**Air-switched magnetic gripper for robots**

**Who and why**
- Robot integrators and small fabrication shops pick up steel plate and pipe one piece at a time. They order from our catalogue and bolt the tool to a standard bracket.
- A load must not fall when air or power fails.

**Load**
- Rated payload 170 kg on flat low-carbon plate 19 mm or thicker, with a safety factor of 5: breakaway 8,363 N.
- Sideways hold on the same plate: 1,795 N.
- Also seats pipe of 30 to 80 mm outside diameter.
- Switched off, a 2 kg plate drops free by itself.

**Size and mass**
- At most 215 mm long, 110 mm wide and 300 mm high.
- At most 14 kg.

**Air and signals**
- Shop air at 5 bar, down to 4.2 and never over 10. It must switch on at 4.2 bar on 1 mm sheet.
- One switching stroke in half a second.
- The robot carries the 5/2 double-solenoid valve and throttles. Hoses end in R 1/4 fittings.
- Separate "on" and "off" signals at 24 V, through one four-pole M8 plug to IEC 61076-2-104.

**Bracket**
- Takes the tool by either end with M8 screws: one pair 50 mm apart, 36 mm above the working face, and one pair 38 mm apart, 88.5 mm above it.
- The upper pad stands 8 mm further out than the lower.

**Surroundings**
- 5 to 60 °C, shop dust, robot vibration of 0.04 g²/Hz.

**Making and price**
- 300 a year.
- We are a small machine shop. There is no budget for moulds, dies or casting patterns, and we can't grind or magnetise magnets.
- Middle price: cost matters, but less than a secure grip.

# The design

**Holding without air, letting go with little**

The load has to stay up with air and power gone, so the grip comes from permanent magnets and air only switches them. The plain way is to lift a magnet off the work with a piston. Against 8,363 N at 4.2 bar that takes 8,363 / 0.42 = 19,900 mm², a bore of 159 mm in a tool that may be 110 wide. I turn a magnet instead. Two discs magnetised across their diameter lie one above the other in a steel block. With unlike poles stacked, the flux closes inside the block. After half a turn of the upper disc, like poles line up and the flux goes down the side walls into the work.

I use two stacks of 70 mm in a row. One disc of the same area would be 99 mm across, and with 12.5 mm walls and running clearance the block would be 125 wide. Two in a row give 96.

The discs are N52 neodymium, 20 high below and 23 above, bought magnetised. The upper one is further from the work and has two grooves, so it needs the extra height to cancel the lower. A 1.5 mm steel disc under each stack bleeds off what is left.

Pull depends on flux density, so the shoes narrow the contact. A V between them seats pipe, and round cut-outs under the magnets remove more face. About 3,150 mm² is left per pole. For 8,363 N that needs √(2μ₀ × 8,363 / 0.0063) = 1.83 T, or 5.8 mWb. The magnets' mid-planes, 2 × (60 × 20 + 45 × 23) = 4,470 mm² beside their holes and the upper discs' grooves, then work at about 1.3 T against a remanence of 1.44. The same flux over a full 43 × 177.5 rail would pull less than half as much.

The V is 120 degrees and its flanks run from 5 to 22.3 mm off centre. A pipe touches at half its radius. The housing above limits small pipe to about 25 mm and the flank's edge limits large pipe to 89 mm.

**Turning two magnets with one stroke**

I allow 7 N m for each magnet on 1 mm sheet, friction included. A size 80 vane actuator gives 3.6 N m a bar: 15.1 at 4.2 bar against 14, and 18 at 5 bar. An air cylinder with a rack is the alternative. On a pinion of 15 mm radius it needs 14 / 0.015 = 933 N, so a bore of at least 53 mm and a stroke of 47, plus a rack, a guide and two end stops. The vane unit has its stops and bearings inside.

The actuator stands over the rear magnet. In the middle of the row it would need a third gear, and only 42 mm would remain in front of the ports. Over the rear magnet there are 81 mm above a low step, so fittings and hoses stay within the tool's length.

Two spur gears of module 1.5 with 53 teeth join the rotors directly at 79.25 mm centres. Tooth force is 7 / 0.0396 = 177 N. They are 16MnCr5, case-hardened for the teeth and for the tongue on the rear gear, which enters a slotted hub on the actuator's shaft. That joint forgives a small offset. At 10 bar the tongue sees 36 / 0.022 = 1,640 N on about 3.4 × 8 mm, or 60 MPa.

Each rotor runs in a 6803 bearing below and a 6806 above, under a 100 N wave spring. The payload never passes through them. Shaft, cross bar and magnet pilot are stainless 303, so they don't bridge the poles. Two 5 mm pins drive each magnet: 7 / (2 × 0.0305) = 115 N each, 11 mm below the bar, gives 103 MPa. The pilot centres the magnet 0.5 mm clear of its bore, and a greased acetal washer carries it.

The rotors lead the vane by 8 degrees, so at both ends of the stroke the magnets push the vane into its stop, though barely at "on" on thick plate. Backlash takes about 2 degrees and the two magnets' pole errors 2 each, which leaves 2.

**Two housings and a bracket**

Six M8 screws join a steel magnet housing and an aluminium drive housing. Shared evenly, breakaway puts 8,363 / 6 = 1,394 N on each. The drive housing overhangs by 8 mm at each end to meet the bracket's upper pad. Hung by one end, the payload alone puts 1,670 × 96.75 / 52.5 = 3,080 N on the upper bracket screws, or 1,540 N each, in threads 15 mm deep.

The actuator's shaft end, 53.5 mm beyond its boss, sets the height of the rear step. Six pockets under the actuator and one in the low step take out weight.

Without patterns, and at 300 a year, both housings are milled from solid. Each pair of bearing seats faces one way, so it is cut in one set-up. Round pieces are turned, and journals are ground where bearings press on.

**Signals and leads**

A small magnet on the actuator's upper shaft end passes two reed switches. Their holders slide 15 degrees each way round a cap. The target trails the vane by 16 degrees because a reed closes about 20 degrees early, so "on" comes at 176 degrees, past the nominal dead centre at 172. Both leads lie on the cap's flange, with a loop for the adjustment, and end in the M8 plug. Reeds, leads and plug are changed as one set.

**Keeping fingers away from the magnets**

The fixed magnets are run down on a mandrel and screw press and bonded. The turning ones follow in the off position. The drive head is built apart and lowered on: dowels enter 26 mm before it seats, pilots 21.5 and drive pins 20. Then come the housing screws, the actuator, the target and the cap. For service the cap comes off first, since its plug stands over one of the actuator's screws, and then the actuator, which covers four housing screws. The gear set then leaves the head after four more. Against vibration, the shoe screws and most small screws get thread lock, and the cap's two flange screws have spring washers. The housing and actuator screws rely on preload.

**Check against the brief**

The model that follows doesn't yet have the changes called for here, and each of them holds up its release. Size, mass, bracket, ports, stroke time, release of the plate and switching are judged as drawn, and must be checked again once magnets, actuator and detent are settled.

- Payload 170 kg at factor 5: missed on paper. I estimate 8,000 N on 19 mm plate, a factor of 4.8, and the estimate may be a tenth high. A pull test decides the rating. The magnets must grow to give at least 8,363 / 0.91 = 9,190 N at 20 °C, so that 60 °C is covered too; their height needs a field calculation. Switching torque then rises to about 14 × 9,190 / 8,000 = 16.1 N m, beyond the vane's 15.1 at 4.2 bar, so a stronger actuator must go into the same 110 mm of width, with a rack if no vane unit fits.
- Sideways 1,795 N: to be tested. It needs friction of 1,795 / 8,000 = 0.22, which oily plate may not give. A plate that slips can fall, so the test must include oiled plate and set the robot's limits for tilt and acceleration.
- Pipe 30 to 80 mm: met for seating, 25 to 89 mm. Hold on pipe is to be tested.
- Release of 2 kg: to be tested; I estimate 6 N left. The "off" signal lasts until 36 degrees of stroke, where about 140 N may remain. On the way back it comes as much too early, so the robot waits 0.2 s after it before moving off. The last 36 degrees take 36 / 360 = 0.1 s.
- Size: met, 193.5 × 96 × 268.8 mm against 215 × 110 × 300.
- Mass under 14 kg: estimated at 12 to 13 kg, to be weighed.
- Switching at 4.2 bar on 1 mm sheet: to be tested; 15.1 N m on paper against an estimated 14. With nothing on the face the magnets may need over 12 N m before friction, and 4.2 bar may then fail. The stronger actuator must cover that case too.
- 10 bar: met while both magnets turn freely, as the actuator is rated for 10 at most; missed if one jams. Up to 36 N m then goes through one pair of pins and gives 530 MPa, which may bend them. The pins must be thicker, to suit the final actuator, and the magnets' grooves wider.
- Half-second stroke: not shown. With the throttles set to 360 degrees a second, 180 / 360 = 0.5 s leaves nothing for getting up to speed. They must be set faster, within the impact energy that the actuator allows, and the stroke timed at 5 bar and at 4.2, where little torque is spare. The actuator's stopper doesn't bear an unthrottled stroke.
- Hold without air: missed on thick plate. There the magnets barely press on the "on" stop, and only seal drag holds the vane. A spring detent must hold the rear gear at "on" instead; its force has to be worked out, and it takes some switching torque. The hold must then be tested with the air off. If only the power fails, the double-solenoid valve keeps its position and the air stays on.
- Plug, ports and bracket: met. The plug is a four-pole M8 to IEC 61076-2-104 and the ports are Rc 1/4. The M8 pairs are 50 mm apart at 36 mm and 38 apart at 88.5, the upper pad 8 further out.
- Signals: both are there, but "on" is to be tested on each tool. Left at 176 degrees, in the worst stack of errors "on" would come 2 degrees before dead centre, and air would have to finish the stroke. So the holder is set on each tool, and "on" closes only past the dead centre measured there. That may leave 2 degrees before the stop, and whether the reed keeps within them from 5 to 60 °C must be checked.
- 5 to 60 °C: missed on paper for the payload, the rest to be tested. Neodymium loses about 0.12% a degree, so pull at 60 °C is some 9% lower than at 20, and the factor 4.8 × 0.91 = 4.4. The field calculation must also show whether N52 loses strength for good at 60 °C, switched on with no work.
- Vibration: to be tested. Spring washers hardly keep a screw from working loose, so the flange screws must get thread lock too.
- Shop dust: to be tested. The cap's two windows aren't sealed.
- Making: met, with no moulds, dies or patterns, and magnets bought finished.
- Cost: not costed. Bought parts and machining have to be priced before release.

On 1 mm sheet I estimate a hold of only 450 N, which at factor 5 allows 450 / (5 × 9.81) = 9 kg. So the instructions must give thin work its own rating, taken from pull tests on 1, 3, 6 and 12 mm. The actuator's shaft-end sizes need confirming before the first order.

design.py (build123d, millimetres) builds the pieces and their assembly, and ends with product, the parts list, where each made piece names the folder of its shop programs. Its other words: bodies: what moves as one, the first standing still; joins: how the copies of a body hold; joints: a tree, each at 0 in the pose drawn; holds_by: the pair that keeps a setting, or hand, or load; flexible: thin and springy; stops: copies that meet at the end of a range; couples: gears, screws, belts and cables; cables: drawn only; order: each copy with the way it comes from, and how far; show: about six seconds of the product at work; stands: false if it is held, hung or bolted down; mounted: what a wall, door or bench holds; carries: the load of its use; yearly: how many are made in a year; spec: the ratings, loads, sizes and flows of such a product; drives: what moves each axis; tools: tool points with their payload; tolerances: datums, sizes and fits that matter, by piece. Part 1 of 2:

FILE: design.py
"""Air-switched magnetic gripper with two 70 mm magnet units in a row.

A vane actuator turns the rear upper magnet through half a turn, and a pair of gears takes the front one along.
x is across the tool, y along it with the low step toward -y, z up from the working face. It is drawn switched off.
Switched on, all four north poles face +x, so that side of the housing is the north pole and the other the south.
"""
from math import acos, asin, cos, degrees, radians, sin, tan

from build123d import *


UP = (Align.CENTER, Align.CENTER, Align.MIN)
DOWN = (Align.CENTER, Align.CENTER, Align.MAX)
SIDES = (-1, 1)

# Threads: coarse pitch and tap drill
THREADS = {2: (0.4, 1.6), 3: (0.5, 2.5), 4: (0.7, 3.3), 5: (0.8, 4.2), 6: (1, 5), 8: (1.25, 6.8)}
RUN_OUT = 2.5  # pitches of core hole under a blind thread
DRILL_POINT = 118
MOUTH = 0.3  # chamfer on tapped and reamed holes and on outer edges
LEAD_IN = 0.5  # chamfer on seats and shaft ends
M8_CLEAR, M6_CLEAR, M5_CLEAR, M4_CLEAR, M3_CLEAR, M2_CLEAR = 9, 6.6, 5.5, 4.5, 3.4, 2.4
M4_SINK = 9.4  # countersink for ISO 10642

# The magnet row
WIDTH, LENGTH = 96, 177.5
PITCH = 79.25
REAR, FRONT = PITCH / 2, -PITCH / 2
AXES = [(0, REAR), (0, FRONT)]
SCREW_ROW = 35
SCREWS = [(s * SCREW_ROW, y) for y in (-PITCH, 0, PITCH) for s in SIDES]  # one pattern for shoes and housings
DOWEL_D, DOWEL_L, DOWEL_GRIP = 8, 40, 14  # they guide the drive head before anything meets a magnet
DOWELS = [(s * 40, 11) for s in SIDES]  # off the middle, so that the head fits one way round
DOWEL_FLOAT = 1.5  # of two dowels the second lies in a slot, so much longer than wide
PIN_PRESS, PIN_SLIP = -0.02, 0.03  # reamer sizes about a pin's diameter

# Pole shoes
SHOE_T = 11
SHOE_GAP, SHOE_LAND, VEE = 10, 1, 120
VEE_RUN = (SHOE_T - SHOE_LAND) * tan(radians(VEE / 2))
SHOE_BORE_D, SHOE_BORE_DEPTH = 14, 6  # for DIN 7984 M8

# Magnets, magnetised across their diameter; north and south part along the row
MAGNET_D, MAGNET_HOLE = 70, 10.05  # the hole takes the fitting mandrel, and in the upper magnet the rotor's pilot
FIXED_H, TURNING_H = 20, 23  # the upper one lies further from the work and is grooved, so it takes more to cancel the lower
PAST_CENTRE = 8  # the rotors' lead over the actuator; backlash takes 2 of it and the two magnets' pole errors 2 each at most
CLOCK_D, CLOCK_L, CLOCK_R, CLOCK_PLAY = 6, 16, 36, 0.1  # a pin two thirds in the bore's wall, one third in a groove at the fixed magnet's north pole
GROOVE_W, GROOVE_CLEAR, GROOVE_LEAD = 5.3, 0.5, 0.8
PIN_ASIDE = 1  # drive pins and grooves lie toward the north pole, so that a rotor enters its magnet one way round
WASHER_D, WASHER_BORE, WASHER_T = 70.4, 30, 0.5
DISC_D, DISC_T, DISC_PRESS = 72, 1.5, 0.04

# Magnet housing
POLE_H = 52.5
BORE_D, FIXED_BORE_D = MAGNET_D + 1, MAGNET_D + 0.2  # the turning magnet runs clear of the wall, the fixed one is bonded to it
DISC_SEAT = DISC_T + 0.1
BORE_STEP = DISC_SEAT + FIXED_H - 0.5
CLOCK_DEPTH = DISC_SEAT + CLOCK_L + 0.5
BARRIERS = [(0, 6.4), (-81.9, 11.6), (81.9, 11.6)]  # y and d of the holes that thin the webs between the poles
BARRIER_DEPTH = 50  # flat-bottomed and blind, so that no dirt comes in from below
MOUNT_Z = 25  # end holes of both housings, over each one's underside
POLE_END_X, POLE_SIDE_Y = 25, 71
POLE_END_DEPTH, POLE_TOP_DEPTH, POLE_FOOT_DEPTH = 15, 17, 15
POLE_SIDE_DEPTH = 13  # stops short of the end holes
PLUG_L = 8

# Drive housing
DRIVE_L = 193.5
LOW_H, HIGH_H = 44.5, 97.5
STEP_Y, STEP_BLEND_R = -18, 2
CORNER_X, CORNER_Y = 10, (DRIVE_L - LENGTH) / 2
POCKET_DEPTH, POCKET_WALL, POCKET_NECK, POCKET_STEP_Y = 14, 10, 46, -54
POCKET_R, POCKET_NOSE_R, POCKET_FLOOR_R = 7.5, 5, 2
DRIVE_END_X, DRIVE_SIDE_Y, DRIVE_SIDE_Z, DRIVE_MOUNT_DEPTH = 19, 62, 34, 15
TAG_Y, TAG_Z, TAG_DEPTH = 86, 20, 4  # M3 holes
SCREW_SEAT = 35
FRONT_BORE_D, DEEP_BORE_D = 15, 14
GEAR_ROOM_R, GEAR_ROOM_H, WAIST_R = 42.3, 19.5, 3
PLATE_SEAT, PLATE_PLAY = 7, 0.3
DOWEL_SLIP_DEPTH = DOWEL_L - DOWEL_GRIP + 1
HUB_ROOM_D = 30.02  # H7 for the actuator's pilot
CORE_D, CORE_R, CORE_DEPTH, CORES = 22, 30, 36, 6  # lightening pockets under the actuator
BOSS_ROOM_D, BOSS_ROOM_DEPTH = 88.6, 15.5
ACTUATOR_TAP_DEPTH, PLATE_TAP_DEPTH = 17, 8

# Bearing plate
PLATE_T, PLATE_CORNER_R, PLATE_BLEND_R = 6, 6, 7
PLATE_SCREW_X, PLATE_SCREW_Y = 22, 80.5
PLATE_SCREWS = [(s * PLATE_SCREW_X, t * PLATE_SCREW_Y) for t in SIDES for s in SIDES]
PLATE_LIP_D = 23
PLATE_PIN_D, PLATE_PIN_L, PLATE_PIN_GRIP = 5, 14, 8.5
PLATE_PINS = [(s * 24, 0) for s in SIDES]

# Bearings, greased and sealed: bore, outside, width
LOWER_BEARING = (17, 26, 5)  # 6803
UPPER_BEARING = (30, 42, 7)  # 6806
VANE_BEARING = (17, 30, 7)  # 6903
JOURNAL_PRESS, SEAT_SLIP = 0.006, 0.01  # inner rings are pressed on k5, outer rings slide in H7
SPRING_D, SPRING_BORE, SPRING_T, SPRING_WAVES = 41.6, 35, 0.45, 4  # a wave spring loads each pair of bearings and takes up their stack
SPRING_ROOM, SPRING_BITE = 2, 0.1

# Gears, 1 : 1 and greased; the shift draws them in to the magnets' pitch
MODULE, TEETH, SHIFT, PRESSURE_ANGLE, BACKLASH = 1.5, 53, -0.08, 20, 0.1
GEAR_W = 10.5
GEAR_TIP_R = MODULE * (TEETH / 2 + 1 + SHIFT)
GEAR_HOLES, GEAR_HOLE_D, GEAR_HOLE_R = 8, 14, 26
GEAR_SHOULDER_D, GEAR_SHOULDER_H, GEAR_BORE_L, GEAR_RECESS_D = 33, 1, 15, 23
KEY_W, KEY_SINK, KEYWAY_R = 5, 3, 10.8  # DIN 6885 for a shaft of 17
GEAR_KEY_L = 14
KEY_EDGE, HARD_ROOT = 0.25, 0.5  # keyway, recess and tongue are rounded for the quench
SPACER_D, SPACER_BORE, SPACER_T = 19.8, 17.1, 1
END_WASHER_D, END_WASHER_T, END_GAP = 22, 3.5, 0.5
TONGUE_W, TONGUE_L, TONGUE_PLAY, TONGUE_ASIDE = 14, 10, 0.2, 1  # off centre, so that the actuator fits one way round

# Cross bars, pilots and drive shafts
BAR_W, BAR_T, BAR_R, BAR_PLAY, BAR_LIFT = 14, 5, 34.4, 0.1, 1
PIN_D, PIN_L, PIN_R = 5, 26, 30.5  # too long to drop out of the bar
PILOT_D, PILOT_L, PILOT_NOSE, PILOT_TAP_DEPTH = 10, 22.5, 1, 8.5  # it enters the magnet ahead of the pins
SPIGOT_D, SPIGOT_L, SPIGOT_SEAT = 8, 9, 4.5
SHAFT_D, SHAFT_PLAY = 17, 0.02
SHAFT_BOSS_D, SHAFT_BOSS_H, SHAFT_NECK_D, SHAFT_NECK_H = 28, 6.5, 22, 1.4

# Coupling hub
HUB_D, HUB_L = 29, 42
HUB_SCREW_Z, GRUB_L = 28, 6

# Vane actuator, size 80
ACT_W, ACT_L, ACT_H, ACT_BLOCK_W, ACT_CORNER_R, ACT_EDGE_R, ACT_SEAM = 95, 110, 30, 63, 7.5, 2, 0.25
ACT_BOSS_D, ACT_BOSS_H, ACT_PILOT_D, ACT_PILOT_H = 88, 15, 30, 3
ACT_TIES = [(s * 40, t * 40) for t in SIDES for s in SIDES]
ACT_MOUNTS = [(s * 24, t * 47) for t in SIDES for s in SIDES]
ACT_RELIEF_Y, ACT_RELIEF_DEPTH, ACT_RELIEF_R = 29.5, 11, 6
ACT_NOTCH_W, ACT_NOTCH_DEPTH, ACT_BLEND_R = 31, 4, 1.2
ACT_CIRCLE_R, ACT_TAP_DEPTH, ACT_CORE_R, ACT_CORE_D, ACT_CORE_DEPTH = 35, 12, 33, 12, 9
PORT_X, PORT_Z, PORT_D, PORT_DEPTH, PORT_WAY = 9.5, 15, 13.2, 11, 6  # Rc 1/4; its taper is drawn straight
PORT_MOUTH = 0.8
SPARE_X, SPARE_D, SPARE_DEPTH, SPARE_THREAD = -7, 12, 5.5, 6
CHAMBER_R, VANE_HUB_R, VANE_T, VANE_GAP = 38, 15, 10, 0.3
VANE_NECK, SEAL_W, SEAL_DEPTH, SEAL_CORD, SEAL_GROOVE_W, SHAFT_SEAL_Z = 5, 3, 2, 2, 2.5, 32.2
BODY_SEAL_D, SHAFT_SEAL_D = 80, 27
STOPPER_WAY, STOPPER_WAY_H, STOPPER_PEG_D, STOPPER_PEG_L, STOPPER_PEG_R = 5, 44, 6, 3, 27
RING_RELIEF_D, RING_RELIEF = 24, 0.5  # clears the inner ring
SHAFT_END_DOWN, SHAFT_END_UP, SHAFT_SQUARE, SHAFT_SQUARE_L = 53.5, 23.5, 13, 16  # the CRB1 size 80's shaft ends, from the bosses
HUB_KEY_L, HUB_KEY_END = 36, 5

# Sensor cap
FLANGE_T, EAR_T, EAR_W, EAR_ANGLE, OPEN_ANGLE = 7, 2.5, 16, 60, 50
OPEN_R = 3.5  # where the flange meets the tube
CAP_D, CAP_H, CAP_BORE = 45, 30.5, 30.1
CAP_GROOVE_D, CAP_GROOVE_Z, CAP_GROOVE_W = 41, 24, 3
CATCH_D, CATCH_Z, CATCH_W, CATCH = 31.1, 20.5, 2, 0.35  # snap groove for the lid
SLIDE = 15  # degrees that a holder slides each way; its screw runs in a window of the groove
WINDOW_L = CAP_GROOVE_D * sin(radians(SLIDE) + asin(2 / CAP_GROOVE_D))
NUT_W, NUT_H, NUT_T = 8, 6, 3
SOCKET_ANGLE, SOCKET_R, SOCKET_Z = 65, 42.5, 15  # the plug stands on a tab behind the cap
LEAD_D, LEAD_BEND_R = 1.5, 6.5
TAB_W, TAB_T, TAB_FOOT, TAB_CORNER_R, TAB_HOLE = 20, 2, 0.2, 2, 8.2
TAB_SCREW_X, TAB_SCREW_Z, TAB_TAP_DEPTH = 6.5, 3.7, 7.5
PLUG_THREAD, PLUG_PITCH, PLUG_THREAD_L, PLUG_BACK, PLUG_NUT_T = 8, 1, 13, 8, 4
LID_D, LID_T, LID_RIM_T, LID_CROWN_D = 46.5, 2.3, 1.6, 40
LID_SKIRT, LID_WALL, LID_SLIT_W, LID_SLIT_DEPTH, LID_GAP = 10, 1, 3, 9.8, 17.6  # the gap leaves the slide nuts free
LID_SLITS = [side * 90 + a for side in SIDES for a in (-30, 0, 30)]
LID_RIBS, LID_RIB_W, LID_FIELD, LID_CORNER_R = 6, 2, (18, 10, 0.5), 1.8
HOLDER_W, HOLDER_H, HOLDER_T, HOLDER_FOOT_T, HOLDER_FOOT_H = 11, 23.3, 7, 5, 9
HOLDER_SCREW_Z = CAP_GROOVE_Z + CAP_GROOVE_W / 2 - FLANGE_T
HOLDER_BORE_D, HOLDER_BORE_DEPTH, SWITCH_SCREW_Z = 4.3, 2, 5.5
HOLDER_PLAY = 0.06  # room for the anodising on the cap and in the holder's hollow back
SWITCH_W, SWITCH_T, SWITCH_L, SWITCH_PLAY, REED_Z = 6, 3, 15.5, 0.2, 12  # the reed lies above the sensor's tapped insert
SWITCH_BACK, LEAD_NOTCH_H = SWITCH_T + SWITCH_PLAY, 2.5
TARGET_D, TARGET_H, TARGET_BAND_H, TARGET_COLLAR_D, TARGET_SEAT, TARGET_HOLE = 28.6, 17, 10, 21, 14.5, 12
TARGET_W, TARGET_BORE, TARGET_MAGNET, TARGET_POCKET = 23, 17.05, (5, 3), (5.1, 3.1)
SWITCH_REACH, ON_SIGNAL = 20, 176  # a reed closes so many degrees ahead of the target; "on" comes at this angle of the stroke, past dead centre
TARGET_LAG = SWITCH_REACH - (180 - ON_SIGNAL)

# Screw lengths and washers
SHOE_SCREW_L, HOUSING_SCREW_L, ACTUATOR_SCREW_L, TIE_L, SPARE_PLUG_L = 16, 50, 75, 35, 8
PLATE_SCREW_L, ROTOR_SCREW_L, FLANGE_SCREW_L, HOLDER_SCREW_L, SWITCH_SCREW_L, TAB_SCREW_L = 12, 30, 12, 16, 4, 8
TIE_WASHER_T, FLANGE_WASHER_T, PLUG_SEAL_T = 2, 1.5, 1.5

# Levels over the working face
Z_POLES = SHOE_T
Z_FIXED = Z_POLES + DISC_SEAT
Z_WASHER = Z_FIXED + FIXED_H
Z_TURNING = Z_WASHER + WASHER_T
Z_BAR = Z_TURNING + TURNING_H + BAR_LIFT
Z_DRIVE = Z_POLES + POLE_H
Z_SPACER = Z_DRIVE + PLATE_SEAT
Z_PLATE = Z_SPACER - PLATE_T
Z_LOWER = Z_SPACER - LOWER_BEARING[2]
Z_GEAR = Z_SPACER + SPACER_T
Z_UPPER = Z_GEAR + GEAR_W + GEAR_SHOULDER_H
Z_SPRING = Z_UPPER + UPPER_BEARING[2]
Z_END_WASHER = Z_GEAR + GEAR_BORE_L
Z_SHAFT_TOP = Z_END_WASHER - END_GAP
Z_GEAR_KEY = Z_SHAFT_TOP - GEAR_KEY_L / 2
Z_ACTUATOR = Z_DRIVE + HIGH_H
Z_SEAM = Z_ACTUATOR + ACT_H
Z_HUB = Z_ACTUATOR - ACT_BOSS_H - SHAFT_END_DOWN  # flush with the end of the actuator's shaft
Z_HUB_KEY = Z_HUB + HUB_KEY_END + HUB_KEY_L / 2
Z_TONGUE = Z_HUB - 1
Z_CAP = Z_SEAM + ACT_H + ACT_BOSS_H
Z_HOLDER = Z_CAP + FLANGE_T
Z_TARGET = Z_CAP + SHAFT_END_UP - TARGET_SEAT
TARGET_Z = Z_HOLDER + REED_Z - 5 - Z_TARGET  # the magnet faces a reed's lower end; its middle is blind
UPPER_SEAT = Z_SPRING + SPRING_ROOM - Z_DRIVE
SHAFT_L = Z_SHAFT_TOP - Z_BAR
FRONT_GEAR_H, REAR_GEAR_H = Z_SPRING - Z_GEAR, Z_TONGUE + TONGUE_L - Z_GEAR


def polar(r, angle):
    return (r * cos(radians(angle)), r * sin(radians(angle)))


EAR_ANGLES = [-90 + s * EAR_ANGLE for s in SIDES]
EARS = [polar(ACT_CIRCLE_R, a) for a in EAR_ANGLES]
SOCKET_WAY = (*polar(1, SOCKET_ANGLE), 0)
TAB = Plane(origin=(*polar(SOCKET_R, SOCKET_ANGLE), 0), x_dir=(*polar(1, SOCKET_ANGLE + 90), 0), z_dir=SOCKET_WAY)  # the flat on the cap's rim
TAB_SCREWS = [(s * TAB_SCREW_X, TAB_SCREW_Z) for s in SIDES]
CLOCKS = [(x + CLOCK_R, y) for x, y in AXES]
PINS = [(-PIN_ASIDE, s * PIN_R) for s in SIDES]
CORE_SPOTS = [(x, REAR + y) for x, y in (polar(CORE_R, 360 * k / CORES) for k in range(CORES))]


# Features that several pieces share

def turned(outline):
    """A solid of revolution about z from (radius, z) corners."""
    with BuildPart() as part:
        with BuildSketch(Plane.XZ) as section:
            with BuildLine():
                Polyline(*outline, close=True)
            make_face()
        revolve(section.sketch, Axis.Z)
    return part.part


def point_length(d):
    return d / 2 / tan(radians(DRILL_POINT / 2))


def drilled_hole(d, depth, mouth=MOUTH):
    """A blind hole down from z = 0 that ends in the drill's point."""
    return turned([(0, 0), (d / 2 + mouth, 0), (d / 2, -mouth), (d / 2, -depth), (0, -depth - point_length(d))])


def through_hole(d, length, mouth=MOUTH):
    """A hole down from z = 0 with a chamfer at both mouths."""
    r = d / 2
    return turned([(0, 0), (r + mouth, 0), (r, -mouth), (r, mouth - length), (r + mouth, -length), (0, -length)])


def seat(d, depth, mouth=LEAD_IN):
    """A flat-bottomed bore down from z = 0 with its lead-in."""
    return turned([(0, 0), (d / 2 + mouth, 0), (d / 2, -mouth), (d / 2, -depth), (0, -depth)])


def core_depth(size, depth):
    return depth + RUN_OUT * THREADS[size][0]


def tapped_hole(size, depth):
    """A blind thread down from z = 0 over its core hole."""
    r, core, bottom = size / 2, THREADS[size][1], core_depth(size, depth)
    return turned([(0, 0), (r + MOUTH, 0), (r, -MOUTH), (r, -depth), (core / 2, -depth), (core / 2, -bottom), (0, -bottom - point_length(core))])


def reamed_hole(d, depth):
    """A blind reamed hole down from z = 0 over its pilot hole."""
    r, pilot = d / 2, round(d) - 0.2
    return turned([(0, 0), (r + MOUTH, 0), (r, -MOUTH), (r, -depth), (pilot / 2, -depth), (pilot / 2, -depth - 1), (0, -depth - 1 - point_length(pilot))])


def dowel_slot(d, depth):
    """A slot along x, down from z = 0, with its lead-in."""
    with BuildPart() as slot:
        with BuildSketch() as plan:
            SlotOverall(d + DOWEL_FLOAT, d)
        extrude(plan.sketch, -depth)
        with BuildSketch(Plane.XY.offset(-MOUTH)) as mouth:
            SlotOverall(d + DOWEL_FLOAT, d)
        extrude(mouth.sketch, MOUTH, taper=-45)
    return slot.part


def facing(at, normal):
    """A place on a face, with z along its outward normal."""
    return Plane(origin=at, z_dir=normal).location


def on_sides(y, z):
    return [facing((s * WIDTH / 2, t * y, z), (s, 0, 0)) for s in SIDES for t in SIDES]


def on_ends(length, x, z):
    return [facing((t * x, s * length / 2, z), (0, s, 0)) for s in SIDES for t in SIDES]


def on_top(spots, z):
    return [Location((x, y, z)) for x, y in spots]


def on_rotors(z):
    return [Location((x, y, z), (0, 0, s * PAST_CENTRE)) for (x, y), s in zip(AXES, SIDES)]


def on_underside(spots, z=0):
    return [facing((x, y, z), (0, 0, -1)) for x, y in spots]


# Magnet unit

def shoe_outline():
    with BuildSketch() as plan:
        with Locations((SHOE_GAP / 2, 0)):
            Rectangle((WIDTH - SHOE_GAP) / 2, LENGTH, align=(Align.MIN, Align.CENTER))
        with Locations(AXES):
            Circle(MAGNET_D / 2, mode=Mode.SUBTRACT)  # keeps the flux out of the middle
    return plan.sketch


def make_pole_shoe():
    """One pole's rail. The pair forms a V for pipe and two flat faces for plate."""
    with BuildPart() as shoe:
        extrude(shoe_outline(), SHOE_T)
        with BuildSketch(Plane.XZ) as bevel:
            Polygon((SHOE_GAP / 2, 0), (SHOE_GAP / 2 + VEE_RUN, 0), (SHOE_GAP / 2, SHOE_T - SHOE_LAND), align=None)
        extrude(bevel.sketch, LENGTH, both=True, mode=Mode.SUBTRACT)
        with Locations(on_underside(SCREWS[1::2])):
            CounterBoreHole(M8_CLEAR / 2, SHOE_BORE_D / 2, SHOE_BORE_DEPTH)
    return shoe.part


def pole_outline():
    with BuildSketch() as plan:
        Rectangle(WIDTH, LENGTH)
    return plan.sketch


def make_magnet_housing():
    """Two soft steel poles in one block, joined by thin webs on the centre line."""
    with BuildPart() as housing:
        extrude(pole_outline(), POLE_H)
        chamfer(housing.edges().group_by(Axis.Z)[0] + housing.edges().group_by(Axis.Z)[-1], MOUTH)
        with Locations(on_top(AXES, POLE_H)):
            add(seat(BORE_D, POLE_H - BORE_STEP), mode=Mode.SUBTRACT)
        with Locations(on_top(AXES, BORE_STEP)):
            add(seat(FIXED_BORE_D, BORE_STEP, (BORE_D - FIXED_BORE_D) / 2), mode=Mode.SUBTRACT)
        with Locations(on_underside(AXES)):
            add(seat(DISC_D, DISC_SEAT, MOUTH), mode=Mode.SUBTRACT)
        with Locations(on_underside(CLOCKS)):
            add(reamed_hole(CLOCK_D + PIN_SLIP, CLOCK_DEPTH), mode=Mode.SUBTRACT)
        for y, d in BARRIERS:
            with Locations((0, y, POLE_H)):
                add(seat(d, BARRIER_DEPTH, MOUTH), mode=Mode.SUBTRACT)
        with Locations(on_top(SCREWS, POLE_H)):
            add(tapped_hole(8, POLE_TOP_DEPTH), mode=Mode.SUBTRACT)
        with Locations(on_top(DOWELS, POLE_H)):
            add(reamed_hole(DOWEL_D + PIN_PRESS, DOWEL_GRIP), mode=Mode.SUBTRACT)
        with Locations(on_underside(SCREWS)):
            add(tapped_hole(8, POLE_FOOT_DEPTH), mode=Mode.SUBTRACT)
        # M8 x 1.25 for the robot's bracket
        with Locations(on_ends(LENGTH, POLE_END_X, MOUNT_Z)):
            add(tapped_hole(8, POLE_END_DEPTH), mode=Mode.SUBTRACT)
        with Locations(on_sides(POLE_SIDE_Y, MOUNT_Z)):
            add(tapped_hole(8, POLE_SIDE_DEPTH), mode=Mode.SUBTRACT)
    return housing.part


def make_bottom_disc():
    """Shuts a bore from below and bleeds off the last flux when the tool is off."""
    with BuildPart() as disc:
        Cylinder((DISC_D + DISC_PRESS) / 2, DISC_T, align=UP)
        chamfer(disc.edges().sort_by(Axis.Z)[-1], MOUTH)
    return disc.part


def make_thrust_washer():
    """Greased, and softer than the nickel that runs on it. It keeps the two magnets apart and carries the upper one."""
    with BuildPart() as washer:
        Cylinder(WASHER_D / 2, WASHER_T, align=UP)
        Hole(WASHER_BORE / 2)
    return washer.part


def magnet_blank(height):
    with BuildPart() as blank:
        Cylinder(MAGNET_D / 2, height, align=UP)
        Hole(MAGNET_HOLE / 2)
        chamfer(blank.edges().filter_by(GeomType.CIRCLE), LEAD_IN)
    return blank.part


def make_fixed_magnet():
    """Its one groove lies at the north pole, so it is right either way up."""
    with BuildPart() as magnet:
        add(magnet_blank(FIXED_H))
        with Locations((CLOCK_R, 0, FIXED_H)):
            add(through_hole(CLOCK_D + CLOCK_PLAY, FIXED_H, GROOVE_LEAD), mode=Mode.SUBTRACT)
    return magnet.part


def make_turning_magnet():
    """North is toward -x. Both grooves have a lead-in at each face, so it too is right either way up."""
    with BuildPart() as magnet:
        add(magnet_blank(TURNING_H))
        for z, length, taper in ((0, TURNING_H, 0), (TURNING_H - GROOVE_LEAD, GROOVE_LEAD, -45), (GROOVE_LEAD, -GROOVE_LEAD, -45)):
            with BuildSketch(Plane.XY.offset(z)) as grooves:
                with Locations([(x, y + s * (GROOVE_W - GROOVE_CLEAR)) for (x, y), s in zip(PINS, SIDES)]):
                    SlotCenterToCenter(2 * GROOVE_W, GROOVE_W, rotation=90)
            extrude(grooves.sketch, length, taper=taper, mode=Mode.SUBTRACT)
    return magnet.part


# Rotors

def bar_outline():
    with BuildSketch() as plan:
        with Locations((PINS[0][0], 0)):
            Rectangle(BAR_W - BAR_PLAY, 2 * BAR_R + 2)
        Circle(BAR_R, mode=Mode.INTERSECT)
    return plan.sketch


def make_cross_bar():
    """Non-magnetic. It lies in the drive shaft's slot, and carries the pilot and the two pins that enter the magnet's grooves."""
    with BuildPart() as bar:
        extrude(bar_outline(), BAR_T)
        chamfer(bar.edges().group_by(Axis.Z)[0] + bar.edges().group_by(Axis.Z)[-1], MOUTH)
        with Locations(on_top(PINS, BAR_T)):
            add(through_hole(PIN_D + PIN_PRESS, BAR_T), mode=Mode.SUBTRACT)
        with Locations((0, 0, BAR_T)):
            add(through_hole(SPIGOT_D + PIN_PRESS, BAR_T), mode=Mode.SUBTRACT)
    return bar.part


def pilot_profile():
    """(radius, z) from the nose up to the spigot's end; the shoulder lies on z = 0."""
    pilot, spigot = PILOT_D / 2, (SPIGOT_D + JOURNAL_PRESS) / 2
    return [(pilot - PILOT_NOSE, -PILOT_L), (pilot, PILOT_NOSE - PILOT_L), (pilot, 0), (spigot, 0), (spigot, SPIGOT_L - LEAD_IN), (spigot - LEAD_IN, SPIGOT_L)]


def make_magnet_pilot():
    """Non-magnetic. It centres the turning magnet on the rotor's ball bearings; its spigot passes the bar into the shaft, and takes the rotor's screw."""
    with BuildPart() as pilot:
        add(turned([(0, -PILOT_L), *pilot_profile(), (0, SPIGOT_L)]))
        with Locations((0, 0, SPIGOT_L)):
            add(tapped_hole(5, PILOT_TAP_DEPTH), mode=Mode.SUBTRACT)
    return pilot.part


def shaft_profile():
    """(radius, z) from the boss up to the end of a drive shaft."""
    boss, neck, shoulder = SHAFT_BOSS_D / 2, SHAFT_NECK_D / 2, SPACER_D / 2
    journal, gear = (LOWER_BEARING[0] + JOURNAL_PRESS) / 2, (SHAFT_D - SHAFT_PLAY) / 2
    z_neck, z_lower, z_spacer = SHAFT_BOSS_H + SHAFT_NECK_H, Z_LOWER - Z_BAR, Z_SPACER - Z_BAR
    return [(boss, 0), (boss, SHAFT_BOSS_H), (neck, SHAFT_BOSS_H), (neck, z_neck), (shoulder, z_neck), (shoulder, z_lower), (journal, z_lower),
            (journal, z_spacer), (gear, z_spacer + MOUTH), (gear, SHAFT_L - LEAD_IN), (gear - LEAD_IN, SHAFT_L)]


def make_drive_shaft():
    """Non-magnetic. One screw through it clamps gear, spacer, inner ring and cross bar."""
    with BuildPart() as shaft:
        add(turned([(0, 0), *shaft_profile(), (0, SHAFT_L)]))
        Hole(M5_CLEAR / 2)
        with Locations((PINS[0][0], 0)):
            Box(BAR_W, SHAFT_BOSS_D, BAR_T, align=UP, mode=Mode.SUBTRACT)
        with Locations(on_underside([(0, 0)], BAR_T)):
            add(seat(SPIGOT_D + PIN_SLIP, SPIGOT_SEAT, MOUTH), mode=Mode.SUBTRACT)
        with BuildSketch(Plane.XZ.offset(SHAFT_D / 2 - KEY_SINK)) as keyseat:
            with Locations((0, SHAFT_L)):
                SlotOverall(2 * GEAR_KEY_L, KEY_W, rotation=90)
        extrude(keyseat.sketch, KEY_W, mode=Mode.SUBTRACT)
    return shaft.part


def ring(outside, bore, height):
    with BuildPart() as part:
        Cylinder(outside / 2, height, align=UP)
        Hole(bore / 2)
    return part.part


def make_spacer_ring():
    """Stands the gear on the lower bearing's inner ring."""
    with BuildPart() as spacer:
        Cylinder(SPACER_D / 2, SPACER_T, align=UP)
        Hole(SPACER_BORE / 2)
    return spacer.part


def gear_outline():
    """Involute teeth, one of them on +x."""
    pitch_r, alpha = MODULE * TEETH / 2, radians(PRESSURE_ANGLE)
    root_r, base_r = GEAR_TIP_R - 2.25 * MODULE, pitch_r * cos(alpha)
    thickness = MODULE * (radians(90) + 2 * SHIFT * tan(alpha)) - BACKLASH

    def flank(r, tooth, side):
        roll = acos(base_r / r)
        half = thickness / (2 * pitch_r) + (tan(alpha) - alpha) - (tan(roll) - roll)
        return polar(r, 360 * tooth / TEETH + side * half / radians(1))

    with BuildSketch() as plan:
        with BuildLine():
            for k in range(TEETH):
                ThreePointArc(*(flank(r, k, -1) for r in (root_r, pitch_r, GEAR_TIP_R)))
                RadiusArc(flank(GEAR_TIP_R, k, -1), flank(GEAR_TIP_R, k, 1), -GEAR_TIP_R)
                ThreePointArc(*(flank(r, k, 1) for r in (GEAR_TIP_R, pitch_r, root_r)))
                RadiusArc(flank(root_r, k, 1), flank(root_r, k + 1, -1), -root_r)
        make_face()
    return plan.sketch


GEAR_HOLE_SPOTS = [polar(GEAR_HOLE_R, 360 * (k + 0.5) / GEAR_HOLES) for k in range(GEAR_HOLES)]


def gear_hub_profile(height):
    """(radius, z) up a gear's hub: shoulder, journal and, on the rear gear, the eased end that carries the tongue."""
    shoulder, journal, z_upper = GEAR_SHOULDER_D / 2, (UPPER_BEARING[0] + JOURNAL_PRESS) / 2, Z_UPPER - Z_GEAR
    corners = [(shoulder, GEAR_W), (shoulder, z_upper), (journal, z_upper), (journal, FRONT_GEAR_H - LEAD_IN), (HUB_D / 2, FRONT_GEAR_H)]
    return corners + [(HUB_D / 2, height - LEAD_IN), (HUB_D / 2 - LEAD_IN, height)] if height > FRONT_GEAR_H else corners


def gear(height):
    """The keyway lies under a tooth and the count is odd, so two gears mesh with their keyways pointing the same way."""
    with BuildPart() as wheel:
        extrude(gear_outline(), GEAR_W)
        add(turned([(0, GEAR_W), *gear_hub_profile(height), (0, height)]))
        with Locations(on_underside([(0, 0)])):
            add(seat(SHAFT_D, GEAR_BORE_L, MOUTH), mode=Mode.SUBTRACT)
        with Locations((0, 0, height)):
            add(seat(GEAR_RECESS_D, height - GEAR_BORE_L, MOUTH), mode=Mode.SUBTRACT)
        fillet(wheel.edges().filter_by_position(Axis.Z, GEAR_BORE_L, GEAR_BORE_L).sort_by(SortBy.LENGTH)[-1], HARD_ROOT)
        with BuildSketch() as keyway:
            RectangleRounded(KEYWAY_R, KEY_W, HARD_ROOT, align=(Align.MIN, Align.CENTER))
        extrude(keyway.sketch, GEAR_BORE_L, mode=Mode.SUBTRACT)
        with Locations(GEAR_HOLE_SPOTS):
            Hole(GEAR_HOLE_D / 2)
    return wheel.part


def make_front_gear():
    with BuildPart() as wheel:
        add(gear(FRONT_GEAR_H))
    return wheel.part


def make_rear_gear():
    """As the front gear, with a hollow tongue for the coupling hub; the actuator's shaft ends inside it."""
    with BuildPart() as wheel:
        add(gear(REAR_GEAR_H))
        with BuildSketch(Plane.YZ) as cheeks:
            with Locations([(TONGUE_ASIDE + s * (TONGUE_W - TONGUE_PLAY / 2), REAR_GEAR_H) for s in SIDES]):
                RectangleRounded(TONGUE_W, 2 * TONGUE_L, HARD_ROOT)
        extrude(cheeks.sketch, HUB_D / 2 + 1, both=True, mode=Mode.SUBTRACT)
    return wheel.part


def make_coupling_hub():
    """Keyed to the actuator's shaft; its two jaws, turned ahead of the keyway, take the rear gear's greased tongue and forgive a small offset."""
    with BuildPart() as hub:
        Cylinder(HUB_D / 2, HUB_L, align=UP)
        chamfer(hub.edges().filter_by(GeomType.CIRCLE), LEAD_IN)
        with Locations((0, 0, HUB_L)):
            add(seat(SHAFT_D, HUB_L), mode=Mode.SUBTRACT)
        with BuildSketch(Plane.XZ.rotated((0, 0, -PAST_CENTRE))) as slot:
            half = TONGUE_W / 2
            with Locations((-TONGUE_ASIDE, 0)):
                Polygon((-half - LEAD_IN, 0), (half + LEAD_IN, 0), (half, LEAD_IN), (half, TONGUE_L), (-half, TONGUE_L), (-half, LEAD_IN), align=None)
        extrude(slot.sketch, HUB_D, both=True, mode=Mode.SUBTRACT)
        Box(KEYWAY_R, KEY_W, HUB_L, align=(Align.MIN, Align.CENTER, Align.MIN), mode=Mode.SUBTRACT)
        with Locations(facing((0, HUB_D / 2, HUB_SCREW_Z), (0, 1, 0))):
            Hole(4 / 2, HUB_D / 2)
    return hub.part


# Drive housing

def plate_outline(grow=0):
    with BuildSketch() as plan:
        RectangleRounded(2 * (PLATE_SCREW_X + PLATE_CORNER_R + grow), 2 * (PLATE_SCREW_Y + PLATE_CORNER_R + grow), PLATE_CORNER_R + grow)
        with Locations(AXES):
            Circle(GEAR_ROOM_R - PLATE_PLAY + grow)
        nicks = [v for v in plan.vertices() if abs(abs(v.X) - PLATE_SCREW_X - PLATE_CORNER_R - grow) < 0.01 and abs(v.Y) < PLATE_SCREW_Y - 1]
        fillet(nicks, PLATE_BLEND_R - grow)
    return plan.sketch


def make_bearing_plate():
    """Non-magnetic. It holds both lower bearings and parts the gears from the magnets."""
    with BuildPart() as plate:
        extrude(plate_outline(), PLATE_T)
        chamfer(plate.edges().group_by(Axis.Z)[0] + plate.edges().group_by(Axis.Z)[-1], MOUTH)
        with Locations(on_top(AXES, PLATE_T)):
            add(seat(LOWER_BEARING[1] + SEAT_SLIP, LOWER_BEARING[2], MOUTH), mode=Mode.SUBTRACT)
            Hole(PLATE_LIP_D / 2)
        with Locations(on_top(PLATE_PINS[:1], PLATE_T)):
            add(through_hole(PLATE_PIN_D + PIN_SLIP, PLATE_T), mode=Mode.SUBTRACT)
        with Locations(on_top(PLATE_PINS[1:], PLATE_T)):
            add(dowel_slot(PLATE_PIN_D + PIN_SLIP, PLATE_T), mode=Mode.SUBTRACT)
        with Locations(on_underside(PLATE_SCREWS)):
            CounterSinkHole(M4_CLEAR / 2, M4_SINK / 2, counter_sink_angle=90)
    return plate.part


def step_outline(front):
    """The housing in plan, from its rear end to y = front."""
    with BuildSketch() as plan:
        x, rear = WIDTH / 2, DRIVE_L / 2
        half = [(x - CORNER_X, front), (x, front + CORNER_Y), (x, rear - CORNER_Y), (x - CORNER_X, rear)]
        Polygon(*half, *((-u, v) for u, v in reversed(half)), align=None)
    return plan.sketch


def pocket_outline():
    with BuildSketch() as plan:
        x, neck = WIDTH / 2 - POCKET_WALL, POCKET_NECK / 2
        half = [(neck, POCKET_WALL - DRIVE_L / 2), (neck, POCKET_STEP_Y), (x, POCKET_STEP_Y), (x, STEP_Y)]
        Polygon(*half, *((-u, v) for u, v in reversed(half)), align=None)
        corners = plan.vertices()
        noses = [v for v in corners if abs(abs(v.X) - neck) < 0.01 and abs(v.Y - POCKET_STEP_Y) < 0.01]
        fillet([v for v in corners if v not in noses], POCKET_R)
        fillet([v for v in plan.vertices() if abs(abs(v.X) - neck) < 0.01 and abs(v.Y - POCKET_STEP_Y) < 0.01], POCKET_NOSE_R)
    return plan.sketch


def pocket_room():
    with BuildPart() as room:
        extrude(pocket_outline(), -POCKET_DEPTH)
        fillet(room.edges().group_by(Axis.Z)[0], POCKET_FLOOR_R)
        extrude(pocket_outline(), 2 * STEP_BLEND_R)
    return room.part


def gear_room_outline():
    with BuildSketch() as plan:
        with Locations(AXES):
            Circle(GEAR_ROOM_R)
        fillet([v for v in plan.vertices() if abs(v.Y) < 0.01], WAIST_R)
    return plan.sketch


ACTUATOR_SCREWS = [(x, REAR + y) for x, y in ACT_MOUNTS]


def make_drive_housing():
    """Holds the gears in its foot and carries the actuator on its high step."""
    with BuildPart() as housing:
        extrude(step_outline(-DRIVE_L / 2), LOW_H)
        extrude(step_outline(STEP_Y), HIGH_H)
        chamfer(housing.edges().group_by(Axis.Z)[0] + housing.edges().group_by(Axis.Z)[-1], MOUTH)
        fillet([e for e in housing.edges().filter_by_position(Axis.Z, LOW_H, LOW_H) if e.center().Y > STEP_Y - 1], STEP_BLEND_R)
        with Locations((0, 0, LOW_H)):
            add(pocket_room(), mode=Mode.SUBTRACT)
        # from below: plate, gears, upper bearings
        extrude(plate_outline(PLATE_PLAY), PLATE_SEAT, mode=Mode.SUBTRACT)
        extrude(gear_room_outline(), GEAR_ROOM_H, mode=Mode.SUBTRACT)
        with Locations(on_underside(AXES, GEAR_ROOM_H)):
            add(seat(UPPER_BEARING[1] + SEAT_SLIP, UPPER_SEAT - GEAR_ROOM_H), mode=Mode.SUBTRACT)
        with Locations(on_underside(PLATE_SCREWS, PLATE_SEAT)):
            add(tapped_hole(4, PLATE_TAP_DEPTH), mode=Mode.SUBTRACT)
        with Locations(on_underside(PLATE_PINS, PLATE_SEAT)):
            add(reamed_hole(PLATE_PIN_D + PIN_PRESS, PLATE_PIN_GRIP), mode=Mode.SUBTRACT)
        with Locations(on_underside(DOWELS[:1])):
            add(reamed_hole(DOWEL_D + PIN_SLIP, DOWEL_SLIP_DEPTH), mode=Mode.SUBTRACT)
        with Locations([Location((x, y, 0), (180, 0, 0)) for x, y in DOWELS[1:]]):
            add(dowel_slot(DOWEL_D + PIN_SLIP, DOWEL_SLIP_DEPTH), mode=Mode.SUBTRACT)
        # from above: the actuator's boss, its pilot and the coupling
        with Locations((0, REAR, HIGH_H)):
            add(seat(BOSS_ROOM_D, BOSS_ROOM_DEPTH, MOUTH), mode=Mode.SUBTRACT)
        with Locations((0, REAR, HIGH_H - BOSS_ROOM_DEPTH)):
            add(seat(HUB_ROOM_D, HIGH_H - BOSS_ROOM_DEPTH - UPPER_SEAT), mode=Mode.SUBTRACT)
        with Locations(on_top(CORE_SPOTS, HIGH_H - BOSS_ROOM_DEPTH)):
            Cylinder(CORE_D / 2, CORE_DEPTH, align=DOWN, mode=Mode.SUBTRACT)
        with Locations(on_top(ACTUATOR_SCREWS, HIGH_H)):
            add(tapped_hole(8, ACTUATOR_TAP_DEPTH), mode=Mode.SUBTRACT)
        # six screws of one length hold it to the magnet housing
        with Locations(on_top(SCREWS[:2], LOW_H)):
            add(seat(FRONT_BORE_D, LOW_H - SCREW_SEAT), mode=Mode.SUBTRACT)
        with Locations(on_top(SCREWS[2:], HIGH_H)):
            add(seat(DEEP_BORE_D, HIGH_H - SCREW_SEAT, MOUTH), mode=Mode.SUBTRACT)
        with Locations(SCREWS):
            Hole(M8_CLEAR / 2)
        # M8 x 1.25 for the robot's bracket, M3 for a tag or a cable clip
        with Locations(on_ends(DRIVE_L, DRIVE_END_X, MOUNT_Z) + on_sides(DRIVE_SIDE_Y, DRIVE_SIDE_Z)):
            add(tapped_hole(8, DRIVE_MOUNT_DEPTH), mode=Mode.SUBTRACT)
        with Locations(on_sides(TAG_Y, TAG_Z)):
            add(tapped_hole(3, TAG_DEPTH), mode=Mode.SUBTRACT)
    return housing.part


# Vane actuator: one bought unit. Its parts stand on the seam between the halves, ports toward -y.

def actuator_half(tie_hole, blend=False):
    with BuildPart() as half:
        with BuildSketch() as plan:
            RectangleRounded(ACT_W, ACT_W, ACT_CORNER_R)
            RectangleRounded(ACT_BLOCK_W, ACT_L, ACT_EDGE_R)
            fillet([v for v in plan.vertices() if abs(abs(v.X) - ACT_BLOCK_W / 2) + abs(abs(v.Y) - ACT_W / 2) < 0.01], ACT_EDGE_R)
        extrude(plan.sketch, ACT_H)
        chamfer(half.edges().group_by(Axis.Z)[0], ACT_SEAM)
        fillet(half.edges().group_by(Axis.Z)[-1], ACT_BLEND_R / 2)
        with Locations((0, 0, ACT_H)):
            boss, pilot = ACT_BOSS_D / 2, ACT_PILOT_D / 2
            add(turned([(0, 0), (boss, 0), (boss, ACT_BOSS_H - LEAD_IN), (boss - LEAD_IN, ACT_BOSS_H), (pilot, ACT_BOSS_H),
                        (pilot, ACT_BOSS_H + ACT_PILOT_H - LEAD_IN), (pilot - LEAD_IN, ACT_BOSS_H + ACT_PILOT_H), (0, ACT_BOSS_H + ACT_PILOT_H)]))
        if blend:
            fillet([e for e in half.edges().filter_by(GeomType.CIRCLE) if abs(e.radius - boss) + abs(e.arc_center.Z - ACT_H) < 0.01], ACT_BLEND_R)
        # corners sunk for the tie screws, a notch in each end
        with BuildSketch(Plane.XY.offset(ACT_H)) as reliefs:
            with GridLocations(ACT_BLOCK_W + ACT_H, 2 * ACT_RELIEF_Y + ACT_H, 2, 2):
                RectangleRounded(ACT_H, ACT_H, ACT_RELIEF_R)
        extrude(reliefs.sketch, -ACT_RELIEF_DEPTH, mode=Mode.SUBTRACT)
        with BuildSketch(Plane.XY.offset(ACT_H - ACT_NOTCH_DEPTH)) as notches:
            Rectangle(ACT_NOTCH_W, ACT_L)
            Circle(ACT_BOSS_D / 2, mode=Mode.SUBTRACT)
        extrude(notches.sketch, ACT_NOTCH_DEPTH + ACT_BLEND_R + 1, mode=Mode.SUBTRACT)
        with Locations(ACT_TIES):
            Hole(tie_hole / 2)
        with Locations(ACT_MOUNTS):
            Hole(M8_CLEAR / 2)
        # six threads in the boss, with cored pockets between them
        with Locations((0, 0, ACT_H + ACT_BOSS_H)):
            with PolarLocations(ACT_CIRCLE_R, 6, 30):
                Hole(6 / 2, ACT_TAP_DEPTH)
            with PolarLocations(ACT_CORE_R, 6):
                Hole(ACT_CORE_D / 2, ACT_CORE_DEPTH)
        # chamber, bearing seat and the sockets for the stopper's two pegs
        Cylinder(CHAMBER_R, ACT_H, align=UP, mode=Mode.SUBTRACT)
        Cylinder(VANE_BEARING[1] / 2, ACT_H + VANE_NECK + VANE_BEARING[2], align=UP, mode=Mode.SUBTRACT)
        Cylinder(RING_RELIEF_D / 2, ACT_H + VANE_NECK + VANE_BEARING[2] + RING_RELIEF, align=UP, mode=Mode.SUBTRACT)
        Hole((SHAFT_D + 1) / 2)
        with Locations([polar(STOPPER_PEG_R, a) for a in EAR_ANGLES]):
            Cylinder(STOPPER_PEG_D / 2, ACT_H + STOPPER_PEG_L, align=UP, mode=Mode.SUBTRACT)
        # an open port to one side of the stopper and a spare to the other
        with Locations(facing((PORT_X, -ACT_L / 2, PORT_Z), (0, -1, 0))):
            add(drilled_hole(PORT_D, PORT_DEPTH, PORT_MOUTH), mode=Mode.SUBTRACT)
            Hole(PORT_WAY / 2, ACT_L / 4)
        with Locations(facing((SPARE_X, -ACT_L / 2, PORT_Z), (0, -1, 0))):
            add(seat(SPARE_D, SPARE_DEPTH), mode=Mode.SUBTRACT)
            Hole(SPARE_THREAD / 2, ACT_L / 4)
    return half.part


def make_actuator_upper_body():
    with BuildPart() as body:
        add(actuator_half(M8_CLEAR, blend=True))
    return body.part


def make_actuator_lower_body():
    with BuildPart() as body:
        add(actuator_half(8))
        add(ring(BODY_SEAL_D + 2 * SEAL_GROOVE_W, BODY_SEAL_D - 0.4, 0.8 * SEAL_CORD), mode=Mode.SUBTRACT)
    return body.part


def make_vane_shaft():
    """The vane points to -x, as does the key."""
    with BuildPart() as shaft:
        r, hub, neck = SHAFT_D / 2, VANE_HUB_R - 0.05, ACT_H + VANE_NECK - LEAD_IN
        foot, head, bearing = Z_HUB - Z_SEAM, Z_CAP + SHAFT_END_UP - Z_SEAM, ACT_H + VANE_NECK
        end, shoulder = r - SHAFT_PLAY / 2, SPACER_D / 2
        middle = [(end, ACT_H + ACT_BOSS_H), (r, ACT_H + ACT_BOSS_H - 1), (r, bearing), (shoulder, bearing), (shoulder, neck), (hub, neck)]
        add(turned([(0, foot), (end - LEAD_IN, foot), (end, foot + LEAD_IN), *((u, -z) for u, z in middle), *reversed(middle),
                    (end, head - LEAD_IN), (end - LEAD_IN, head), (0, head)]))
        Box(CHAMBER_R, VANE_T, 2 * (ACT_H - VANE_GAP), align=(Align.MAX, Align.CENTER, Align.CENTER))
        Cylinder(CHAMBER_R - VANE_GAP, 2 * ACT_L, mode=Mode.INTERSECT)
        add(make_vane_seal(), mode=Mode.SUBTRACT)
        with Locations([(0, 0, s * SHAFT_SEAL_Z - SEAL_GROOVE_W / 2) for s in SIDES]):
            add(ring(2 * VANE_HUB_R, SHAFT_SEAL_D - 0.2, SEAL_GROOVE_W), mode=Mode.SUBTRACT)
        with Locations((0, 0, head)):
            with PolarLocations(SHAFT_SQUARE, 4):
                Box(SHAFT_SQUARE, SHAFT_D, SHAFT_SQUARE_L, align=DOWN, mode=Mode.SUBTRACT)
        with BuildSketch(Plane.YZ.offset(KEY_SINK - r)) as keyseat:
            with Locations((0, Z_HUB_KEY - Z_SEAM)):
                SlotOverall(HUB_KEY_L, KEY_W, rotation=90)
        extrude(keyseat.sketch, -KEY_W, mode=Mode.SUBTRACT)
    return shaft.part


def make_vane_seal():
    """A rubber rim round the vane's three edges."""
    with BuildPart() as rim:
        Box(CHAMBER_R, SEAL_W, 2 * ACT_H, align=(Align.MAX, Align.CENTER, Align.CENTER))
        Cylinder(CHAMBER_R, 2 * ACT_H, mode=Mode.INTERSECT)
        Cylinder(CHAMBER_R - SEAL_DEPTH, 2 * (ACT_H - SEAL_DEPTH), mode=Mode.SUBTRACT)
        Cylinder(VANE_HUB_R, 2 * ACT_H, mode=Mode.SUBTRACT)
    return rim.part


def make_stopper_seal():
    """A rubber frame round the stopper's middle; it parts the two chambers."""
    with BuildPart() as frame:
        Box(SEAL_W, CHAMBER_R, 2 * ACT_H, align=(Align.CENTER, Align.MAX, Align.CENTER))
        Cylinder(CHAMBER_R, 2 * ACT_H, mode=Mode.INTERSECT)
        Cylinder(VANE_HUB_R - 0.05, 2 * ACT_H, mode=Mode.SUBTRACT)
        with Locations((0, 0, SEAL_DEPTH - ACT_H)):
            add(ring(2 * (CHAMBER_R - SEAL_DEPTH), 2 * (VANE_HUB_R + SEAL_DEPTH), 2 * (ACT_H - SEAL_DEPTH)), mode=Mode.SUBTRACT)
    return frame.part


def make_stopper():
    """Its two faces end the vane's half turn; a channel on each side leads the air there from the ports."""
    with BuildPart() as stopper:
        with BuildSketch() as plan:
            Circle(CHAMBER_R)
            Circle(VANE_HUB_R + VANE_GAP, mode=Mode.SUBTRACT)
            with Locations((0, -VANE_T / 2)):
                Rectangle(ACT_W, ACT_W, align=(Align.CENTER, Align.MIN), mode=Mode.SUBTRACT)
        extrude(plan.sketch, ACT_H, both=True)
        with BuildSketch() as channels:
            Circle(CHAMBER_R + 1)
            Circle(CHAMBER_R - STOPPER_WAY, mode=Mode.SUBTRACT)
            Rectangle(2 * SEAL_W + 1, ACT_W, mode=Mode.SUBTRACT)
        extrude(channels.sketch, STOPPER_WAY_H / 2, both=True, mode=Mode.SUBTRACT)
        with Locations([polar(STOPPER_PEG_R, a) for a in EAR_ANGLES]):
            Cylinder(STOPPER_PEG_D / 2, 2 * (ACT_H + STOPPER_PEG_L - LEAD_IN))
        add(make_stopper_seal(), mode=Mode.SUBTRACT)
    return stopper.part


# Sensor cap

def open_sector():
    """What the flange leaves free over the ports."""
    with BuildSketch() as plan:
        Polygon((0, 0), polar(ACT_BOSS_D, -90 - OPEN_ANGLE), polar(ACT_BOSS_D, -90 + OPEN_ANGLE), align=None)
        Circle(CAP_D / 2, mode=Mode.SUBTRACT)
        fillet([v for v in plan.vertices() if abs(Vector(v).length - CAP_D / 2) < 0.01], OPEN_R)
    return plan.sketch

def make_sensor_cap():
    """Sits on the actuator's upper pilot, covers the shaft's end and carries the switches."""
    with BuildPart() as cap:
        Cylinder(ACT_BOSS_D / 2, FLANGE_T, align=UP)
        chamfer(cap.edges().sort_by(Axis.Z)[-1], LEAD_IN)
        Cylinder(CAP_D / 2, CAP_H, align=UP)
        with Locations((0, 0, CAP_H)):
            add(through_hole(CAP_BORE, CAP_H, LEAD_IN), mode=Mode.SUBTRACT)
        with Locations((0, 0, CAP_GROOVE_Z)):
            add(ring(CAP_D + 1, CAP_GROOVE_D, CAP_GROOVE_W), mode=Mode.SUBTRACT)
        with Locations((0, 0, CATCH_Z)):
            Cylinder(CATCH_D / 2, CATCH_W, align=UP, mode=Mode.SUBTRACT)
        extrude(open_sector(), FLANGE_T, mode=Mode.SUBTRACT)
        with BuildSketch(Plane.XY.offset(EAR_T)) as ears:
            for angle in EAR_ANGLES:
                SlotCenterPoint(polar(ACT_BOSS_D / 2, angle), polar(ACT_CIRCLE_R, angle), EAR_W)
        extrude(ears.sketch, FLANGE_T, mode=Mode.SUBTRACT)
        with Locations(EARS):
            Hole(M6_CLEAR / 2)
        with BuildSketch(Plane.YZ) as windows:
            with Locations((0, FLANGE_T + HOLDER_SCREW_Z)):
                SlotOverall(WINDOW_L, CAP_GROOVE_W)
        extrude(windows.sketch, CAP_D / 2, both=True, mode=Mode.SUBTRACT)
        split(bisect_by=TAB, keep=Keep.BOTTOM)
        with Locations([TAB.location * Pos(x, y) for x, y in TAB_SCREWS]):
            add(tapped_hole(3, TAB_TAP_DEPTH), mode=Mode.SUBTRACT)
    return cap.part


def tab_outline():
    with BuildSketch() as plan:
        with Locations((0, TAB_FOOT)):
            Rectangle(TAB_W, SOCKET_Z - TAB_FOOT, align=(Align.CENTER, Align.MIN))
        fillet(plan.vertices().group_by(Axis.Y)[0], TAB_CORNER_R)
        with Locations((0, SOCKET_Z)):
            Circle(TAB_W / 2)
    return plan.sketch


def make_plug_tab():
    """Holds the plug over the flange's rim, with its thread in free air; y points up from the flange's underside."""
    with BuildPart() as tab:
        extrude(tab_outline(), TAB_T)
        with Locations((0, SOCKET_Z)):
            Hole(TAB_HOLE / 2)
        with Locations(TAB_SCREWS):
            Hole(M3_CLEAR / 2)
    return tab.part


def lid_skirt_profile():
    """(radius, z) up the skirt's outside: lead-in, bead, a ramp of 45 degrees to let go, neck."""
    neck, bead, top = CAP_BORE / 2 - 0.05, CAP_BORE / 2 + CATCH, CATCH_Z + CATCH_W - CAP_H
    return [(neck - 0.2, -LID_SKIRT), (bead, top - CATCH - 0.4), (bead, top - CATCH), (neck, top + 0.05), (neck, 0)]


def crown_outline():
    with BuildSketch() as plan:
        Circle(LID_CROWN_D / 2)
        with PolarLocations(LID_CROWN_D / 2, LID_RIBS):
            Rectangle(LID_D - LID_CROWN_D + 2, LID_RIB_W)
        Circle(LID_D / 2, mode=Mode.INTERSECT)
        fillet([v for v in plan.vertices() if abs(Vector(v).length - LID_CROWN_D / 2) < 0.01], LID_CORNER_R)
    return plan.sketch


def field_outline():
    with BuildSketch() as plan:
        RectangleRounded(*LID_FIELD[:2], LID_CORNER_R)
    return plan.sketch


def make_cap_lid():
    """Its slit skirt snaps into the cap's mouth, and lets go when the rim is prised up."""
    with BuildPart() as lid:
        inside = CAP_BORE / 2 - LID_WALL
        add(turned([(0, 0), (inside, 0), (inside, -LID_SKIRT), *lid_skirt_profile(), (LID_D / 2, 0), (LID_D / 2, LID_RIM_T), (0, LID_RIM_T)]))
        with Locations((0, 0, -LID_SKIRT)):
            Box(LID_D, LID_GAP, LID_SLIT_DEPTH, align=UP, mode=Mode.SUBTRACT)
            with Locations([Location(polar(CAP_BORE / 2, a), a) for a in LID_SLITS]):
                Box(2 * LID_SLIT_W, LID_SLIT_W, LID_SLIT_DEPTH, align=UP, mode=Mode.SUBTRACT)
        extrude(Pos(0, 0, LID_RIM_T) * crown_outline(), LID_T - LID_RIM_T)
        extrude(Pos(0, 0, LID_T) * field_outline(), -LID_FIELD[2], mode=Mode.SUBTRACT)
    return lid.part


def holder_outline():
    with BuildSketch() as plan:
        with Locations((HOLDER_T, 0)):
            Rectangle(2 * HOLDER_T, HOLDER_W, align=(Align.MAX, Align.CENTER))
        with Locations((-CAP_D / 2, 0)):
            Circle((CAP_D + HOLDER_PLAY) / 2, mode=Mode.SUBTRACT)
        fillet(plan.vertices().group_by(Axis.X)[-1], 0.8)
    return plan.sketch


def make_switch_holder():
    """Slides on the flange with its hollow back against the cap; x points outward. The lead leaves by a notch across its foot."""
    with BuildPart() as holder:
        extrude(holder_outline(), HOLDER_H)
        with Locations((HOLDER_FOOT_T, 0)):
            Box(HOLDER_T, HOLDER_W, HOLDER_FOOT_H, align=(Align.MIN, Align.CENTER, Align.MIN), mode=Mode.SUBTRACT)
        with BuildSketch(Plane.YZ.offset(SWITCH_BACK)) as pocket:
            SlotOverall(2 * (SWITCH_L + 2 * SWITCH_PLAY), SWITCH_W + SWITCH_PLAY, rotation=90)
            Rectangle(HOLDER_W, 2 * LEAD_NOTCH_H)
        extrude(pocket.sketch, -HOLDER_T, mode=Mode.SUBTRACT)
        with Locations(facing((HOLDER_T, 0, HOLDER_SCREW_Z), (1, 0, 0))):
            CounterBoreHole(M2_CLEAR / 2, HOLDER_BORE_D / 2, HOLDER_BORE_DEPTH)
        with Locations(facing((HOLDER_FOOT_T, 0, SWITCH_SCREW_Z), (1, 0, 0))):
            Hole(M2_CLEAR / 2)
    return holder.part


def nut_outline():
    with BuildSketch() as plan:
        Circle(CAP_BORE / 2)
        with Locations((CAP_BORE / 2 - NUT_T, 0)):
            Rectangle(2 * NUT_T, NUT_W, align=(Align.MIN, Align.CENTER), mode=Mode.INTERSECT)
    return plan.sketch


def make_slide_nut():
    """Its round back lies in the cap's bore, which keeps it from turning; the holder's screw clamps the wall between the two."""
    with BuildPart() as nut:
        extrude(nut_outline(), NUT_H / 2, both=True)
        with Locations(facing((CAP_BORE / 2, 0, 0), (1, 0, 0))):
            Hole(2 / 2)
    return nut.part


def make_target_lever():
    """Carries a small magnet past the two switches. It trails the vane, so that the on reed closes only past dead centre."""
    with BuildPart() as lever:
        Cylinder(TARGET_D / 2, TARGET_BAND_H, align=UP)
        Box(TARGET_D, TARGET_W, TARGET_BAND_H, align=UP, mode=Mode.INTERSECT)
        Cylinder(TARGET_COLLAR_D / 2, TARGET_H, align=UP)
        with Locations(on_underside([(0, 0)])):
            add(seat(TARGET_BORE, TARGET_SEAT), mode=Mode.SUBTRACT)
        Hole(TARGET_HOLE / 2)
        with Locations(facing((*polar(TARGET_D / 2, TARGET_LAG), TARGET_Z), (*polar(1, TARGET_LAG), 0))):
            add(drilled_hole(*TARGET_POCKET, 0.05), mode=Mode.SUBTRACT)
        with Locations(facing((-TARGET_D / 2, 0, TARGET_Z), (-1, 0, 0))):
            Hole(4 / 2, TARGET_D / 2)
    return lever.part


# Standard parts

def shank(d, length):
    tip = min(0.12 * d, 0.6)
    return [(0, -length), (d / 2 - tip, -length), (d / 2, tip - length)]


def with_socket(body, top, key, depth):
    with BuildPart() as screw:
        add(body)
        with BuildSketch(Plane.XY.offset(top)) as socket:
            RegularPolygon(key / 2, 6, major_radius=False)
        extrude(socket.sketch, -depth, mode=Mode.SUBTRACT)
    return screw.part


def cap_screw(d, length, head, height, key):
    edge = height / 10
    return with_socket(turned([*shank(d, length), (d / 2, 0), (head / 2, 0), (head / 2, height - edge), (head / 2 - edge, height), (0, height)]), height, key, 0.55 * height)


def m8_screw(length):
    return cap_screw(8, length, 13, 8, 6)


def countersunk_screw(d, length, key):
    head = 2.24 * d
    return with_socket(turned([*shank(d, length), (d / 2, (d - head) / 2), (head / 2, 0), (0, 0)]), 0, key, 0.44 * d)


def set_screw(d, length):
    return with_socket(turned([*shank(d, length), (d / 2, 0), (0, 0)]), 0, d / 2, 0.39 * length)


def pan_screw(d, length, height):
    with BuildPart() as screw:
        add(turned([*shank(d, length), (d / 2, 0), (d, 0), (d, height), (0, height)]))
        fillet(screw.edges().sort_by(Axis.Z)[-1], 0.55 * height)
        with Locations([Location((0, 0, height), (0, 0, a)) for a in (0, 90)]):
            Box(d, d / 5, 0.55 * height, align=DOWN, mode=Mode.SUBTRACT)
    return screw.part


def spring_washer(bore, outside, thickness):
    with BuildPart() as washer:
        add(ring(outside, bore, thickness))
        Box(outside, thickness / 3, thickness, align=(Align.MIN, Align.CENTER, Align.MIN), mode=Mode.SUBTRACT)
    return washer.part
